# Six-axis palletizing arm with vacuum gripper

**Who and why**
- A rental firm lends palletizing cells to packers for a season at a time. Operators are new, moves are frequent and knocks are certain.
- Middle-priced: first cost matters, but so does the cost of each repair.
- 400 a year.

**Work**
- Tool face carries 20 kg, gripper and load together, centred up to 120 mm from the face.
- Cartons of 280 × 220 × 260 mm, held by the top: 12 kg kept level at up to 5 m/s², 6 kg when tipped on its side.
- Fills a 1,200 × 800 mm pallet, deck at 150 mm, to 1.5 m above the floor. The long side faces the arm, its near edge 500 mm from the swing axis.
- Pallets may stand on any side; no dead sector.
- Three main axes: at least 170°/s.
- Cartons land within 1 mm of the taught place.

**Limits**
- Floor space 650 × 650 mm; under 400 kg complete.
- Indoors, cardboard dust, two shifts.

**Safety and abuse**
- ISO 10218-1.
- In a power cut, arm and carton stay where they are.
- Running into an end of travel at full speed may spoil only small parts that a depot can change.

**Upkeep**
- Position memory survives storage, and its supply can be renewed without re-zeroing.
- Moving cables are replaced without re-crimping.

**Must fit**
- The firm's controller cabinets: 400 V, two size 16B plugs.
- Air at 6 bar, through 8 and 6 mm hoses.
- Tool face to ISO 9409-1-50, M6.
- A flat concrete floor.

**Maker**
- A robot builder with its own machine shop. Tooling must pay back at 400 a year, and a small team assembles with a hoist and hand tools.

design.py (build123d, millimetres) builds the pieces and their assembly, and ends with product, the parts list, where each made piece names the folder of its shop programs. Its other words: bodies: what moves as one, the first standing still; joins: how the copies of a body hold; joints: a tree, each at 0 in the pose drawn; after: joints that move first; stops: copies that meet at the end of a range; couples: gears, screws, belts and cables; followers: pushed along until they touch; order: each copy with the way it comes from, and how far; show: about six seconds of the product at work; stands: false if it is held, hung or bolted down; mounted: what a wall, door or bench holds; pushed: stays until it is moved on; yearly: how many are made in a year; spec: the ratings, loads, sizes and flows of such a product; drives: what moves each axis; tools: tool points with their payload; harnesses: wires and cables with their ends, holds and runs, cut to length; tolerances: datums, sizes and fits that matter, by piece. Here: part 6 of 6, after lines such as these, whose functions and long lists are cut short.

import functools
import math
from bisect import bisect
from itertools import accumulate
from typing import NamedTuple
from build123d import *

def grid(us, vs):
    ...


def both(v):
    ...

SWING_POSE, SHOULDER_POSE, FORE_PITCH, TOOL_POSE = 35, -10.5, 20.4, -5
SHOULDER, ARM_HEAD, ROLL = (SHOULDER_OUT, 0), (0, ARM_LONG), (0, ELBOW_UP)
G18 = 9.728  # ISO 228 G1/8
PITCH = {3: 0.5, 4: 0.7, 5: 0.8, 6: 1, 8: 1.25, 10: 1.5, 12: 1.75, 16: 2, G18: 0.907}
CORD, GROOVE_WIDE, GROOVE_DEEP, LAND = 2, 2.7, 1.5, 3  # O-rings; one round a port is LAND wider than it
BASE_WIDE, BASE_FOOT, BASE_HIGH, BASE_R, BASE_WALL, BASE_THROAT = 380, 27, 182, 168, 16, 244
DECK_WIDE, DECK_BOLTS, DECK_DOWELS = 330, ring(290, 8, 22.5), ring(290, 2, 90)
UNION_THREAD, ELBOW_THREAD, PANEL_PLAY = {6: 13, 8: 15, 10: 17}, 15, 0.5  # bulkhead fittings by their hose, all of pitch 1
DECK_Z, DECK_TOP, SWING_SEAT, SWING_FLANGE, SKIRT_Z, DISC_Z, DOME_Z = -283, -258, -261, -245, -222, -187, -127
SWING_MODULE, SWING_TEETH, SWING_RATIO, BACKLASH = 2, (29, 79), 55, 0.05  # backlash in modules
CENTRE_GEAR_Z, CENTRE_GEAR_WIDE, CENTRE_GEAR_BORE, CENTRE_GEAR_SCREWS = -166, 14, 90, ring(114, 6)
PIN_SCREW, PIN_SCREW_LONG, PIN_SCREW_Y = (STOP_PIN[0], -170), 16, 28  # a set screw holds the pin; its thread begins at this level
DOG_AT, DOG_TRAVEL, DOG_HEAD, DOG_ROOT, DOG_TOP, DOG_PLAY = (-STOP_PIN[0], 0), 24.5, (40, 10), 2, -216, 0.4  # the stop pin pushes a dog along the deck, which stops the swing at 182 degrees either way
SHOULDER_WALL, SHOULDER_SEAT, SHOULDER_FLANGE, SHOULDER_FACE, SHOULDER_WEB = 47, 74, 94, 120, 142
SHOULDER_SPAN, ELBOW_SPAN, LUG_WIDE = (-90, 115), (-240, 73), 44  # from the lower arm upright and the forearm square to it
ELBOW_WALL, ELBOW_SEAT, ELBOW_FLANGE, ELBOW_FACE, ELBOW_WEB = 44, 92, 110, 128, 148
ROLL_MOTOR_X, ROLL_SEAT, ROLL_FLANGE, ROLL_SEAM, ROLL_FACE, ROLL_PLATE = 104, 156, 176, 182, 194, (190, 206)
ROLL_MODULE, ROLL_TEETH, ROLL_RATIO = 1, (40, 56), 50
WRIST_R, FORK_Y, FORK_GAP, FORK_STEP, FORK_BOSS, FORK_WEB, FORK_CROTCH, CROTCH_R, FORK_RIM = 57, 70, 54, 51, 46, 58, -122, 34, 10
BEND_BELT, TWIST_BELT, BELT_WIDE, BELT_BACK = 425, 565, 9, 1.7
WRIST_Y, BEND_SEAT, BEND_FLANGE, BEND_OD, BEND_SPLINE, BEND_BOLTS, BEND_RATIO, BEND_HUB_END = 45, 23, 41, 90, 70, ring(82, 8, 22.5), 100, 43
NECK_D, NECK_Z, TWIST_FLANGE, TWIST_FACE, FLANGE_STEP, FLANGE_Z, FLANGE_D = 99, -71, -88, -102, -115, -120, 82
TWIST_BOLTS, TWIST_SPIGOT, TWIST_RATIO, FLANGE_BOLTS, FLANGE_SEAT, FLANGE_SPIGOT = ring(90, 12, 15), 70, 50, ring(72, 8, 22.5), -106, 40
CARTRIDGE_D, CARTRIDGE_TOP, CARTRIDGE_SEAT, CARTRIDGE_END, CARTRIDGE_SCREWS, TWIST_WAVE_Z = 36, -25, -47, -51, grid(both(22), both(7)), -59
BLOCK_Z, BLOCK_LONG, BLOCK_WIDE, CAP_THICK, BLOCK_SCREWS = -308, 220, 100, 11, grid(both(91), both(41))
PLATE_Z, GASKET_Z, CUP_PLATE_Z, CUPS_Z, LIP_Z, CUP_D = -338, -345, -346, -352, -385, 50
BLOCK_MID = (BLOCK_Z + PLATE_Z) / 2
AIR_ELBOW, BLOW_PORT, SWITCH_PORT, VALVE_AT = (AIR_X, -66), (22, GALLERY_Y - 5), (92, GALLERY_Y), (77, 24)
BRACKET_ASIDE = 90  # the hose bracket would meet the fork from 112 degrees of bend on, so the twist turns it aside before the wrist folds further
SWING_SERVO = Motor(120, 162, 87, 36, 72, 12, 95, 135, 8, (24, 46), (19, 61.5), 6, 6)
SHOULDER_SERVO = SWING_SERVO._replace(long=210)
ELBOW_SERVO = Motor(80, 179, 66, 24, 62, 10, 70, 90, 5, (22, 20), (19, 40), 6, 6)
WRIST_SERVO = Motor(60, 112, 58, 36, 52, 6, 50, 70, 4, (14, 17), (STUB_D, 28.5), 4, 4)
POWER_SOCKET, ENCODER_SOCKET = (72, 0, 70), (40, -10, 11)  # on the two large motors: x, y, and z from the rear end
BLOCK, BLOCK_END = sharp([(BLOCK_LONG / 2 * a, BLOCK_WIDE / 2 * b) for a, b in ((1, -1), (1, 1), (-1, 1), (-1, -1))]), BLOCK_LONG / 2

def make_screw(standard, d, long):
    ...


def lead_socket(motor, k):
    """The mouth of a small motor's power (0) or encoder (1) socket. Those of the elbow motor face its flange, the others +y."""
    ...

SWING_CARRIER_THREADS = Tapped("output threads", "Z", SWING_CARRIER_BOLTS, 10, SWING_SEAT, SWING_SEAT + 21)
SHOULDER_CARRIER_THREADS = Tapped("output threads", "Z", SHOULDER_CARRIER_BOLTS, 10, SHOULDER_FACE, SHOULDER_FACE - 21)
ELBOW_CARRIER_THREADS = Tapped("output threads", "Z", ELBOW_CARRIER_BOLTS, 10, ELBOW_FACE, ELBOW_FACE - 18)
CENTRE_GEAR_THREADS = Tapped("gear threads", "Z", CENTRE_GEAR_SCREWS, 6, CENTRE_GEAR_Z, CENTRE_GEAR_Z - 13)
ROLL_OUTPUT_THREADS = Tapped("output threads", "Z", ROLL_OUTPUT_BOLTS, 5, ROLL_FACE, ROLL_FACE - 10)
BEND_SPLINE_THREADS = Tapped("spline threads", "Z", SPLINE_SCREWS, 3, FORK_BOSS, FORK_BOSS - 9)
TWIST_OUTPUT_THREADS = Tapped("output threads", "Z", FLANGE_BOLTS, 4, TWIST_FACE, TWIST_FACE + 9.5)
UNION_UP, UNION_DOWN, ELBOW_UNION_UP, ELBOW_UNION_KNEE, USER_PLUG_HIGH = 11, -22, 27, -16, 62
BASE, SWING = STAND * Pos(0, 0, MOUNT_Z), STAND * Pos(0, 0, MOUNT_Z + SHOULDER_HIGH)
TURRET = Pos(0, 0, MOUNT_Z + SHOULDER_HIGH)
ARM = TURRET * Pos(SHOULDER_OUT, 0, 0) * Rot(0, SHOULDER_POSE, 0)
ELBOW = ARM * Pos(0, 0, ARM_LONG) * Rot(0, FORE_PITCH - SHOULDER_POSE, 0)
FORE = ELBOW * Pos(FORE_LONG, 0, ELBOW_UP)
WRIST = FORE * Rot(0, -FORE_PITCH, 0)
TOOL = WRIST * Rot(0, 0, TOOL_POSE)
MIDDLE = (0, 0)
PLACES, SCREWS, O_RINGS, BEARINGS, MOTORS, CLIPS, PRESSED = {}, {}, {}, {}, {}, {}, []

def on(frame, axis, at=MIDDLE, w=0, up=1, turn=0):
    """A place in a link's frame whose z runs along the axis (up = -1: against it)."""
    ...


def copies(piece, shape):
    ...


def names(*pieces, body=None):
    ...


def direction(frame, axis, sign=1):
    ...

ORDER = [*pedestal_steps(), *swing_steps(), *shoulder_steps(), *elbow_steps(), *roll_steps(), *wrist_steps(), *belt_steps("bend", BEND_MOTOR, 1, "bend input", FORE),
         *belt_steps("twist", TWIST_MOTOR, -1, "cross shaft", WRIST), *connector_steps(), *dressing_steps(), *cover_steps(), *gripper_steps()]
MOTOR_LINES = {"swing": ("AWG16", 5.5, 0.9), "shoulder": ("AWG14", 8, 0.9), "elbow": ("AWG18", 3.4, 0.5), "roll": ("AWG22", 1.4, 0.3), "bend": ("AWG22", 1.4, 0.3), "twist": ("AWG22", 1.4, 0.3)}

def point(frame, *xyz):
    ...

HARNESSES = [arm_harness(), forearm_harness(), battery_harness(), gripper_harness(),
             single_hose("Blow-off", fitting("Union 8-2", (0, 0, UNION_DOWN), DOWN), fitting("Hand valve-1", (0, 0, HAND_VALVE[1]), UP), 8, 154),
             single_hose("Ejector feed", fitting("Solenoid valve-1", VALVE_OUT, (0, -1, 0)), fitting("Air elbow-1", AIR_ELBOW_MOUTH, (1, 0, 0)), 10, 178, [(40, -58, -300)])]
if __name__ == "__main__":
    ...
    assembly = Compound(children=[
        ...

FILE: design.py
        *copies("Block screw", make_screw(*SCREWS["Block screw"])),  # Block screw
        *copies("Foot screw", make_screw(*SCREWS["Foot screw"])),  # Foot screw
        *copies("Valve screw", make_screw(*SCREWS["Valve screw"])),  # Valve screw
        *copies("Tool screw", make_screw(*SCREWS["Tool screw"])),  # Tool screw
    ])


# ---------------------------------------------------------------- the product
WHITE, BOX_WHITE, BLACK, RED = "#e6f0f0 paint", "#dfe4f0 paint", "#14161c paint", "#8c1428 anodised aluminium"
S235, SHEET, C45, TEMPERED, DUCTILE = "mild steel S235", "steel DC01", "steel C45", "alloy steel 42CrMo4", "ductile iron"
ALU, ALU_SHEET, A356 = "aluminium 6061-T6", "aluminium 5052-H32", "aluminium A356"
SERVOS = {kind: f"AC servo motor {rating}, with 24 V brake and absolute encoder" for kind, rating in
          (("Swing", "400 V 2 kW 6.4 Nm, 5000 rpm"), ("Shoulder", "400 V 3 kW 9.6 Nm, 5000 rpm"), ("Elbow", "400 V 1.2 kW 3.8 Nm, 5000 rpm"), ("Wrist", "400 V 400 W 1.3 Nm, 6000 rpm"))}
MAIN_RATIO = 121
REDUCERS = {"swing": "hollow cycloidal reducer, size 220, 55:1, 1100 Nm, with roller main bearing for 4400 Nm of tilt, and seal", "shoulder": "cycloidal reducer, size 100N, 121:1, with main bearings and seal",
            "elbow": "cycloidal reducer, size 42N, 121:1, with main bearings and seal", "roll": "hollow strain wave reducer, size 32, 50:1, with crossed roller bearing for 580 Nm of tilt, and seals",
            "bend": "strain wave reducer, size 20, high torque, 100:1, with crossed roller bearing", "twist": "strain wave reducer, size 20, high torque, 50:1, with crossed roller bearing"}
VALVE, SWITCH, CUP = "solenoid valve 24 V 2 W, normally open", "vacuum switch 24 V, with 6 mm push-in port and lead", "suction cup 50 mm with G1/8 fitting and flow restrictor"
PAINTED_SCREWS = ("Swing case screw", "Deck bolt", "Elbow case screw", "Twist case screw")
BRIGHT_SCREWS = ("Tool screw", "End cap screw", "Block screw", "Foot screw", "Cup plate screw", "Valve screw", "User plate screw", "Panel screw", "Arm cover screw")


def made(folder, material, finish):
    return {"folder": folder, "material": material, "finish": finish}


def bought(name, finish, grams, **more):
    return {"bought": name, "finish": finish, "grams": grams, **more}


def thread(male, d, a, b, pitch=None, at=MIDDLE):
    return {"male": male, "d": d, "pitch": pitch or PITCH[d], "from": [*at, a], "to": [*at, b]}


def tapped(cut):
    return [thread(False, cut.d, cut.top, cut.floor, at=at) for at in cut.places]


def shaft_thread(size):
    return [thread(False, size.end_screw, size.stub[1], size.stub[1] - 17)]


def socket_thread(size, socket, d, long):
    x, y, z = socket
    return [{"male": True, "d": d, "pitch": 1, "from": [x, y, z - size.long], "to": [x + long, y, z - size.long]}]


def hinge(name, body, moves, where, span=None, pose=0):
    """span: the controller's range about the zero pose; the design stands at pose."""
    return {"name": name, "type": "hinge", "on": body, "moves": moves, "at": list(where.position), "axis": direction(where, "Z"), **({"range": [round(end - pose, 1) for end in span]} if span else {})}


def drive(joint, kind, k, rated, peak, speed):
    return {"joint": joint, "by": [f"{kind} motor stator-{k}", f"{kind} motor rotor-{k}"], "rated": rated, "peak": peak, "speed": speed, "brake": True}


def reduced(follows, joint, ratio, fast, slow):
    return {"follows": follows, "drive": joint, "ratio": ratio, "between": [f"{fast}-1", f"{slow}-1"], "unit": True}


def joined(kind, *pairs):
    return [[a, b, kind] for a, b in pairs]


def palletizing(swing, shoulder, elbow, seconds, roll=0, carton=0):
    """A move that keeps the carton level, and turned to the given angle in the room."""
    return {"move": {"swing": swing, "shoulder": shoulder, "elbow": elbow, "roll": roll, "bend": -shoulder - elbow, "twist": carton - swing}, "seconds": seconds}


BODIES = ("base", "turret", "lower arm", "elbow", "forearm", "wrist", "flange", "swing input", "swing rotor", "shoulder rotor", "elbow rotor",
          "roll input", "roll rotor", "bend input", "bend rotor", "twist input", "cross shaft", "twist rotor", "dog")
SPINDLES = ("Twist shaft-1", "Bend shaft-1", "Cross shaft-1")

product = {
    "name": "Six-axis palletizing robot, 20 kg, with vacuum gripper",
    "yearly": 400,
    "pieces": {
        "Pedestal foot": made("pedestal_foot", S235, WHITE),
        "Pedestal column": made("pedestal_column", S235, WHITE),
        "Gusset": made("gusset", S235, WHITE),
        "Pedestal top": made("pedestal_top", S235, WHITE),
        "Front panel": made("front_panel", SHEET, BOX_WHITE),
        "Rear panel": made("rear_panel", SHEET, BOX_WHITE),
        "Lid half": made("lid_half", SHEET, BOX_WHITE),
        "Base": made("base", "cast iron", WHITE),
        "Deck": made("deck", DUCTILE, WHITE),
        "Connector plate": made("connector_plate", S235, "zinc steel"),
        "Shelf": made("shelf", S235, "zinc steel"),
        "Battery board": made("battery_board", "FR4", "green"),
        "Cable tube": made("cable_tube", C45, "blackened steel"),
        "Tube liner": made("tube_liner", "acetal (POM)", "white plastic"),
        "Tube cap": made("tube_cap", ALU, WHITE),
        "Turret": made("turret", DUCTILE, WHITE),
        "Centre gear": made("centre_gear", TEMPERED, "steel"),
        "Swing pinion": made("swing_pinion", TEMPERED, "steel"),
        "Stop pin": made("stop_pin", TEMPERED, "#3a2a2c paint"),
        "Swing dog": made("swing_dog", TEMPERED, "blackened steel"),
        "Crush tube": made("crush_tube", S235, WHITE),
        "Lower arm": made("lower_arm", DUCTILE, WHITE),
        "Shoulder cover": made("shoulder_cover", ALU_SHEET, WHITE),
        "Elbow cover": made("elbow_cover", ALU_SHEET, WHITE),
        "Clip plate": made("clip_plate", S235, "zinc steel"),
        "Elbow housing": made("elbow_housing", A356, WHITE),
        "Elbow buffer pin": made("elbow_buffer_pin", C45, "blackened steel"),
        "Entry hood": made("entry_hood", ALU, WHITE),
        "Domed cover": made("domed_cover", A356, WHITE),
        "Guide tube": made("guide_tube", "acetal (POM)", "white plastic"),
        "Roll pinion": made("roll_pinion", TEMPERED, "steel"),
        "Roll wheel": made("roll_wheel", TEMPERED, "steel"),
        "Roll flange": made("roll_flange", ALU, "aluminium"),
        "Web liner": made("web_liner", "acetal (POM)", "white plastic"),
        "Forearm tube": made("forearm_tube", A356, WHITE),
        "Fork": made("fork", A356, WHITE),
        "Side cover": made("side_cover", A356, WHITE),
        "User plate": made("user_plate", ALU_SHEET, WHITE),
        "Motor plate": made("motor_plate", S235, "zinc steel"),
        "Pulley": made("pulley", ALU, "anodised aluminium"),
        "Pulley rim": made("pulley_rim", ALU_SHEET, "anodised aluminium"),
        "Bend hub": made("bend_hub", ALU, "aluminium"),
        "Twist hub": made("twist_hub", C45, "steel"),
        "Twist cartridge": made("twist_cartridge", ALU, "aluminium"),
        "Bend shaft": made("bend_shaft", TEMPERED, "steel"),
        "Cross shaft": made("cross_shaft", TEMPERED, "steel"),
        "Twist shaft": made("twist_shaft", TEMPERED, "steel"),
        "Shaft sleeve": made("shaft_sleeve", C45, "steel"),
        "Wrist body": made("wrist_body", A356, WHITE),
        "Tool flange": made("tool_flange", C45, "blackened steel"),
        "Hose bracket": made("hose_bracket", ALU, "aluminium"),
        "Extension tube": made("extension_tube", ALU, "aluminium"),
        "Ejector block": made("ejector_block", ALU, "anodised aluminium"),
        "End cap": made("end_cap", ALU, RED),
        "Exhaust cap": made("exhaust_cap", ALU, RED),
        "Manifold plate": made("manifold_plate", ALU, "anodised aluminium"),
        "Cup plate": made("cup_plate", ALU, "anodised aluminium"),
        "Plate gasket": made("plate_gasket", "rubber NBR", "grey rubber"),
        "Swing motor stator": bought(SERVOS["Swing"], BLACK, 5000),
        "Swing motor brake": bought(SERVOS["Swing"], BLACK, 2300, threads=socket_thread(SWING_SERVO, POWER_SOCKET, 23, 10)),
        "Swing motor encoder": bought(SERVOS["Swing"], BLACK, 400, threads=socket_thread(SWING_SERVO, ENCODER_SOCKET, 12, 8)),
        "Swing motor rotor": bought(SERVOS["Swing"], "steel", 1600, threads=shaft_thread(SWING_SERVO)),
        "Shoulder motor stator": bought(SERVOS["Shoulder"], BLACK, 7600),
        "Shoulder motor brake": bought(SERVOS["Shoulder"], BLACK, 2300, threads=socket_thread(SHOULDER_SERVO, POWER_SOCKET, 23, 10)),
        "Shoulder motor encoder": bought(SERVOS["Shoulder"], BLACK, 400, threads=socket_thread(SHOULDER_SERVO, ENCODER_SOCKET, 12, 8)),
        "Shoulder motor rotor": bought(SERVOS["Shoulder"], "steel", 2500, threads=shaft_thread(SHOULDER_SERVO)),
        "Elbow motor stator": bought(SERVOS["Elbow"], BLACK, 2000),
        "Elbow motor brake": bought(SERVOS["Elbow"], BLACK, 800, threads=[thread(True, 12, z, z + 8, 1, (x, y)) for x, y, z in (lead_socket(ELBOW_SERVO, k) for k in (0, 1))]),
        "Elbow motor encoder": bought(SERVOS["Elbow"], BLACK, 150),
        "Elbow motor rotor": bought(SERVOS["Elbow"], "steel", 950, threads=shaft_thread(ELBOW_SERVO)),
        "Wrist motor stator": bought(SERVOS["Wrist"], BLACK, 850),
        "Wrist motor brake": bought(SERVOS["Wrist"], BLACK, 400),
        "Wrist motor encoder": bought(SERVOS["Wrist"], BLACK, 120),
        "Wrist motor rotor": bought(SERVOS["Wrist"], "steel", 330, threads=shaft_thread(WRIST_SERVO)),
        "Swing reducer case": bought(REDUCERS["swing"], WHITE, 4600),
        "Swing reducer carrier": bought(REDUCERS["swing"], "steel", 11000, threads=tapped(SWING_CARRIER_THREADS)),
        "Swing reducer input": bought(REDUCERS["swing"], "steel", 1850, threads=tapped(CENTRE_GEAR_THREADS)),
        "Shoulder reducer case": bought(REDUCERS["shoulder"], "steel", 4400),
        "Shoulder reducer carrier": bought(REDUCERS["shoulder"], "steel", 8300, threads=tapped(SHOULDER_CARRIER_THREADS)),
        "Shoulder input gear": bought(REDUCERS["shoulder"], "steel", 320),
        "Elbow reducer case": bought(REDUCERS["elbow"], WHITE, 2300),
        "Elbow reducer carrier": bought(REDUCERS["elbow"], "steel", 3900, threads=tapped(ELBOW_CARRIER_THREADS)),
        "Elbow input gear": bought(REDUCERS["elbow"], "steel", 330),
        "Roll flexspline": bought(REDUCERS["roll"], "steel", 1200),
        "Roll circular spline": bought(REDUCERS["roll"], "steel", 1400, threads=tapped(ROLL_OUTPUT_THREADS)),
        "Roll wave generator": bought(REDUCERS["roll"], "steel", 550),
        "Bend flexspline": bought(REDUCERS["bend"], "steel", 420),
        "Bend circular spline": bought(REDUCERS["bend"], "steel", 260, threads=tapped(BEND_SPLINE_THREADS)),
        "Bend wave generator": bought(REDUCERS["bend"], "steel", 130),
        "Twist circular spline": bought(REDUCERS["twist"], WHITE, 520),
        "Twist flexspline": bought(REDUCERS["twist"], "blackened steel", 450, threads=tapped(TWIST_OUTPUT_THREADS)),
        "Twist wave generator": bought(REDUCERS["twist"], "steel", 130),
        "Inner ring 6813": bought("ball bearing 6813", "steel", 45),
        "Outer ring 6813": bought("ball bearing 6813", "steel", 85),
        "Inner ring 6807": bought("ball bearing 6807", "steel", 10),
        "Outer ring 6807": bought("ball bearing 6807", "steel", 19),
        "Inner ring 6902": {"bought": "BEARING 6902"},
        "Outer ring 6902": {"bought": "BEARING 6902"},
        "Wear tape": bought("self-adhesive UHMW-PE slide tape 100x0.5, 375 long", "white plastic", 18, material="HDPE", flexible=True),
        "Mitre gear": bought("mitre bevel gear, module 1.5, 20 teeth, hardened", "steel", 32),
        "Bend belt": bought(f"toothed belt HTD {BEND_BELT}-5M-9", "black rubber", 15, material="rubber CR"),
        "Twist belt": bought(f"toothed belt HTD {TWIST_BELT}-5M-9", "black rubber", 20, material="rubber CR"),
        "Swing seal": bought("shaft seal 55x72x8", "black rubber", 18, material="rubber FKM"),
        "Wrist seal": bought("shaft seal 38x50x6", "black rubber", 7, material="rubber FKM"),
        "Roll seal": bought("shaft seal 35x45x7", "black rubber", 7, material="rubber FKM"),
        "Hub seal": bought("shaft seal 18x24x4", "black rubber", 2, material="rubber FKM"),
        "Key 4": bought("parallel key DIN 6885 A 4x4x8", "steel", 1),
        "Key 6": bought("parallel key DIN 6885 A 6x6x14", "steel", 4),
        "End washer": bought("shaft end washer 4.5x15x2", "steel", 3),
        "Pinion washer": bought("shaft end washer 6.6x28x3", "steel", 14),
        "Base dowel": {"bought": "ISO2338 10x24"},
        "Tool dowel": {"bought": "ISO2338 6x16"},
        "Diamond pin 10": bought("diamond locating pin 10x24, hardened", "steel", 12),
        "Diamond pin 8": bought("diamond locating pin 8x20, hardened", "steel", 6),
        "Diamond pin 4": bought("diamond locating pin 4x16, hardened", "steel", 1.3),
        "Dowel 8": {"bought": "ISO2338 8x20"},
        "Dowel 4": {"bought": "ISO2338 4x16"},
        "Stop pin screw": {"bought": f"ISO4026 M8x{PIN_SCREW_LONG}", "finish": "blackened steel"},
        "Shoulder buffer": bought("urethane push-in buffer 24x5, for an 18 bore", "black rubber", 5, material="rubber PU"),
        "Elbow buffer": bought("stop roller 24x30x40, urethane on a slit spring sleeve", WHITE, 33),
        "Grease plug": bought("screw plug DIN 908 G1/8", WHITE, 7, threads=[thread(True, G18, 0, -8)]),
        "Cable clip": bought("cable P-clip 20", "zinc steel", 18),
        "Cable clip 32": bought("cable P-clip 32", "zinc steel", 24),
        "Cable clip 24": bought("cable P-clip 24", "zinc steel", 20),
        "Cable clip 16": bought("cable P-clip 16", "zinc steel", 15),
        "Edge guard": bought("edge guard strip for 1.5 sheet, 750 long", "black rubber", 30, material="rubber EPDM"),
        "Grommet": bought("slit cable grommet for a 44 hole", "black rubber", 10, material="rubber NBR"),
        "Cap grommet": bought("slit sealing grommet for a 44 hole, cable 24", "black rubber", 15, material="rubber NBR"),
        "Rib grommet": bought("slit cable grommet for a 42 hole, 39 long", "black rubber", 28, material="rubber NBR"),
        "Motor grommet": bought("slit sealing grommet for a 24 hole, cable 10", "black rubber", 9, material="rubber NBR"),
        "Entry insert": bought("slit cable entry grommet 26x26, cable 20", "black rubber", 8, material="rubber NBR"),
        "Base socket": bought("heavy-duty bulkhead socket, size 16B, with two levers; power insert 500 V, 8 x 40 A and 16 x 16 A, or signal insert 72 x 10 A", "grey paint", 190),
        "Power plug": bought("angled motor plug M23, 6 poles, 630 V 28 A", BLACK, 110, threads=[thread(False, 23, 0, 10, 1)]),
        "Encoder plug": bought("encoder plug M12, 8 poles", BLACK, 25, threads=[thread(False, 12, 0, 8, 1)]),
        "Small power plug": bought("motor plug M12, M-coded, 6 poles, 630 V 8 A, IP67", BLACK, 28, threads=[thread(False, 12, 0, 8, 1)]),
        "Battery pack": bought("lithium backup battery pack 3.6 V, three cells, not rechargeable, with fuse", "blue plastic", 62),
        "Board spacer": bought("spacer 3.2x6x6", "brass", 1),
        "Union 6": bought("push-in bulkhead union 6 mm", "nickel", 16, material="brass C360", threads=[thread(True, UNION_THREAD[6], 0, UNION_DOWN + 4, 1)]),
        "Union 8": bought("push-in bulkhead union 8 mm", "nickel", 22, material="brass C360", threads=[thread(True, UNION_THREAD[8], 0, UNION_DOWN + 4, 1)]),
        "Union 10": bought("push-in bulkhead union 10 mm", "nickel", 30, material="brass C360", threads=[thread(True, UNION_THREAD[10], 0, UNION_DOWN + 4, 1)]),
        "Elbow union 10": bought("push-in bulkhead elbow, 6 to 10 mm", "nickel", 34, material="brass C360", threads=[thread(True, ELBOW_THREAD, 0, -12, 1)]),
        "Elbow union 8": bought("push-in bulkhead elbow, 6 to 8 mm", "nickel", 34, material="brass C360", threads=[thread(True, ELBOW_THREAD, 0, -12, 1)]),
        "Shim 1": bought("shim ring DIN 988 15x21x1", "steel", 1.3),
        "Shim 2": bought("shim ring DIN 988 15x21x2", "steel", 2.6),
        "Earth washer": bought("serrated contact washer M6", "zinc steel", 1),
        "Panel nut 13": bought("panel nut M13x1", "nickel", 4, material="brass C360", threads=[thread(False, 13, 0, -4, 1)]),
        "Panel nut 15": bought("panel nut M15x1", "nickel", 4, material="brass C360", threads=[thread(False, 15, 0, -4, 1)]),
        "Panel nut 16": bought("panel nut M16x1", "nickel", 4, material="brass C360", threads=[thread(False, 16, 0, -4, 1)]),
        "Panel nut 17": bought("panel nut M17x1", "nickel", 4, material="brass C360", threads=[thread(False, 17, 0, -4, 1)]),
        "User socket": bought("circular panel socket M16, 5 poles", "nickel", 18, threads=[thread(True, 16, 0, -12, 1), thread(True, 16, 3, 12, 1)]),
        "User plug": bought("circular plug M16, 5 poles", "nickel", 32, threads=[thread(False, 16, 3, 12, 1)]),
        "Ejector cartridge": bought("multistage vacuum ejector cartridge 17 mm, 6 bar, with check valve", "black plastic", 14, material="acetal (POM)"),
        "Air elbow": bought("push-in elbow G1/8, 10 mm", "white plastic", 16, threads=[thread(True, G18, 0, -4)]),
        "Solenoid valve": bought(VALVE, "white plastic", 30),
        "Valve coil": bought(VALVE, "black plastic", 40),
        "Switch elbow": bought("push-in swivel elbow G1/8, 6 mm", "white plastic", 9, threads=[thread(True, G18, 0, -6)]),
        "Switch stub": bought("PU tube 6x4", "#ecd23c plastic", 1, material="TPU"),
        "Vacuum switch": bought(SWITCH, "white plastic", 26),
        "Switch lead": bought(SWITCH, "#8c96a8 plastic", 4),
        "Lead tie": bought(SWITCH, "black plastic", 0.2),
        "Blow fitting": bought("push-in fitting G1/8, 8 mm, with check valve", "white plastic", 14, threads=[thread(True, G18, 0, -6)]),
        "Blow stub": bought("PU tube 8x5", "#ecd23c plastic", 2, material="TPU"),
        "Hand valve": bought("push-in hand valve 8 mm", "black plastic", 20),
        "Cup fitting": bought(CUP, "aluminium", 8, threads=[thread(True, G18, 0, 5.5)]),
        "Cup collar": bought(CUP, "black plastic", 2),
        "Suction cup": bought(CUP, "#a81830 rubber", 13, material="silicone"),
        "Carton": bought("carton 280x220x260", "#d6a03a paint", 450, material="card", prop=True),
        **{piece: {"bought": f"ORING {bore}x{CORD}", "material": "rubber NBR"} for piece, bore in O_RINGS.items()},
        **{piece: {"bought": "{} M{}x{}".format(*size), "finish": WHITE if piece in PAINTED_SCREWS else "zinc steel" if piece in BRIGHT_SCREWS else "blackened steel"} for piece, size in SCREWS.items()},
    },
    "bodies": {body: names(*PLACES, body=body) for body in BODIES},

    # The deck, covers, cap and hood, the roll motor and the roll and bend reducers are bedded in liquid gasket, G1/8 threads have sealant, and the screws of drives and stops threadlocker; none of it is drawn
    "joins": [
        # MIG fillet welds on the pedestal and the shelf, spot welds on the cladding
        *joined("weld", ("Pedestal column-1", "Pedestal foot-1"), ("Pedestal top-1", "Pedestal column-1"), *grid(names("Gusset"), ("Pedestal column-1", "Pedestal foot-1")), ("Shelf-1", "Connector plate-1"),
                ("Lid half-1", "Front panel-1"), ("Lid half-2", "Rear panel-1")),
        *joined("press", ("Inner ring 6813-1", "Swing reducer input-1"), ("Swing seal-1", "Turret-1"), ("Outer ring 6807-1", "Wrist body-1"),
                ("Wrist seal-1", "Wrist body-1"), ("Roll wheel-1", "Roll wave generator-1"), ("Tool dowel-1", "Tool flange-1"),
                *((f"Inner ring 6902-{2 * k + n}", shaft) for k, shaft in enumerate(SPINDLES) for n in (1, 2)), *PRESSED,
                *zip(names("Base dowel"), 2 * ["Pedestal top-1"] + ["Base-1"])),
        *joined("press", ("Blow stub-1", "Blow fitting-1"), ("Blow stub-1", "Hand valve-1"), ("Switch stub-1", "Switch elbow-1"), ("Switch stub-1", "Vacuum switch-1")),  # the toothed collets of the push-in fittings grip the tube
        *joined("glue", ("Wear tape-1", "Forearm tube-1")),
        *joined("snap", ("Guide tube-1", "Elbow housing-1")),
    ],
    "joints": [
        hinge("swing", "base", "turret", on(TURRET, "Z", w=SKIRT_Z), (-180, 180), SWING_POSE),
        hinge("shoulder", "turret", "lower arm", on(ARM, "Y", w=SHOULDER_SEAT), SHOULDER_SPAN, SHOULDER_POSE),
        hinge("elbow", "lower arm", "elbow", on(ELBOW, "Y", w=ELBOW_SEAT), ELBOW_SPAN, FORE_PITCH - SHOULDER_POSE),
        hinge("roll", "elbow", "forearm", on(ELBOW, "X", ROLL, ROLL_FLANGE), (-270, 270)),
        {**hinge("bend", "forearm", "wrist", on(FORE, "Y"), (-145, 145), 90 - FORE_PITCH), "after": {"twist": BRACKET_ASIDE - TOOL_POSE}},
        hinge("twist", "wrist", "flange", on(WRIST, "Z", w=TWIST_FLANGE), (-180, 180), TOOL_POSE),  # near a whole turn the outside hoses would bend too tightly
        hinge("swing input", "turret", "swing input", on(TURRET, "Z", w=CENTRE_GEAR_Z)),
        hinge("roll input", "elbow", "roll input", on(ELBOW, "X", ROLL, ROLL_SEAT)),
        hinge("bend input", "forearm", "bend input", on(FORE, "Y", w=FORK_WEB)),
        hinge("cross shaft", "wrist", "cross shaft", on(FORE, "Y", w=-FORK_WEB, up=-1)),
        hinge("twist input", "wrist", "twist input", on(WRIST, "Z", w=CARTRIDGE_SEAT, up=-1)),
        *(hinge(f"{name} rotor", body, f"{name} rotor", MOTORS[name]) for name, body in zip(MOTOR_LINES, ("turret", "turret", "elbow", "elbow", "forearm", "forearm"))),
        {"name": "dog", "type": "slide", "on": "base", "moves": "dog", "at": point(SWING, *DOG_AT, DECK_TOP), "axis": direction(SWING, "Y"), "range": list(both(DOG_TRAVEL))},
    ],
    "followers": [{"joint": "dog", "between": ["Swing dog-1", "Stop pin-1"], "pushed": True}],
    "stops": [{"joint": "dog", "at": end, "between": ["Swing dog-1", "Deck-1"]} for end in both(DOG_TRAVEL)],
    "couples": [
        reduced("swing input", "swing", SWING_RATIO, "Swing reducer input", "Swing reducer carrier"),
        {"follows": "swing rotor", "drive": "swing input", "ratio": SWING_TEETH[1] / SWING_TEETH[0], "between": ["Swing pinion-1", "Centre gear-1"]},
        reduced("shoulder rotor", "shoulder", MAIN_RATIO, "Shoulder input gear", "Shoulder reducer carrier"),
        reduced("elbow rotor", "elbow", -MAIN_RATIO, "Elbow input gear", "Elbow reducer carrier"),
        reduced("roll input", "roll", ROLL_RATIO + 1, "Roll wave generator", "Roll circular spline"),
        {"follows": "roll rotor", "drive": "roll input", "ratio": -ROLL_TEETH[1] / ROLL_TEETH[0], "between": ["Roll pinion-1", "Roll wheel-1"]},
        reduced("bend input", "bend", -BEND_RATIO, "Bend wave generator", "Bend flexspline"),
        {"follows": "bend rotor", "drive": "bend input", "between": ["Pulley-1", "Pulley-2"], "belt": "Bend belt-1"},
        reduced("twist input", "twist", TWIST_RATIO, "Twist wave generator", "Twist flexspline"),
        {"follows": "cross shaft", "drive": "twist input", "ratio": -1, "between": ["Mitre gear-2", "Mitre gear-1"]},
        {"follows": "twist rotor", "drive": "cross shaft", "between": ["Pulley-3", "Pulley-4"], "belt": "Twist belt-1"},  # this rotor also turns once with each turn of the bend, which the controller takes out
    ],
    # rated and peak torque: the less of what the motor gives through its gearing at 85% and what the reducer bears
    # The amplifier of axis 1 is set to the peak that its stop bears. Its main bearing takes 4400 Nm of tilt in work; the stretched arm asks 1090 at rest and 2880 at the shoulder's peak.
    # The amplifier of axis 4 is set to the wrist's rating, as its reducer is chosen for its bearing.
    "drives": [drive("swing", "Swing", 1, 815, 1225, 190), drive("shoulder", "Shoulder", 1, 985, 2500, 205), drive("elbow", "Elbow", 1, 390, 1029, 210),
               drive("roll", "Wrist", 3, 51, 127, 400), drive("bend", "Wrist", 1, 52, 107, 360), {**drive("twist", "Wrist", 2, 33, 73, 600), "with": "bend"}],
    "tools": [{"on": "Tool flange-1", "at": list(on(TOOL, "Z", w=FLANGE_Z).position), "payload_kg": 20}],  # gripper and carton together
    # each pair of pin holes is reamed in one set-up
    "tolerances": {piece: {"general": "ISO 2768-mK", "features": [{"at": [*at, z], "size": "H7", "position": 0.08} for at in DECK_DOWELS]} for piece, z in (("Base", BASE_HIGH - 6), ("Deck", DECK_Z + 6))},
    "harnesses": HARNESSES,
    "order": ORDER,
    "show": [palletizing(-73, 13, 9, 1.2), palletizing(-73, 30, 12, 0.8), palletizing(-73, 10, 5, 0.8), palletizing(20, 22, -22, 1.0, roll=20), palletizing(110, 40, -10, 1.4, carton=90), palletizing(0, 0, 0, 1.4)],
    "stands": False,
    "mounted": ["Pedestal foot-1"],  # on four floor anchors
    # 230 kg of arm; the pedestal with its cladding (125 kg) and the gripper (5 kg) are estimates
    "spec": {"grams": 360000, "flows": [{"of": "air", "bar": 6, "in": point(TOOL, *AIR_ELBOW, GASKET_Z + 1), "out": point(TOOL, BLOCK_END + CAP_THICK - 2, 0, BLOCK_MID), "bore": 2.5}]},
}
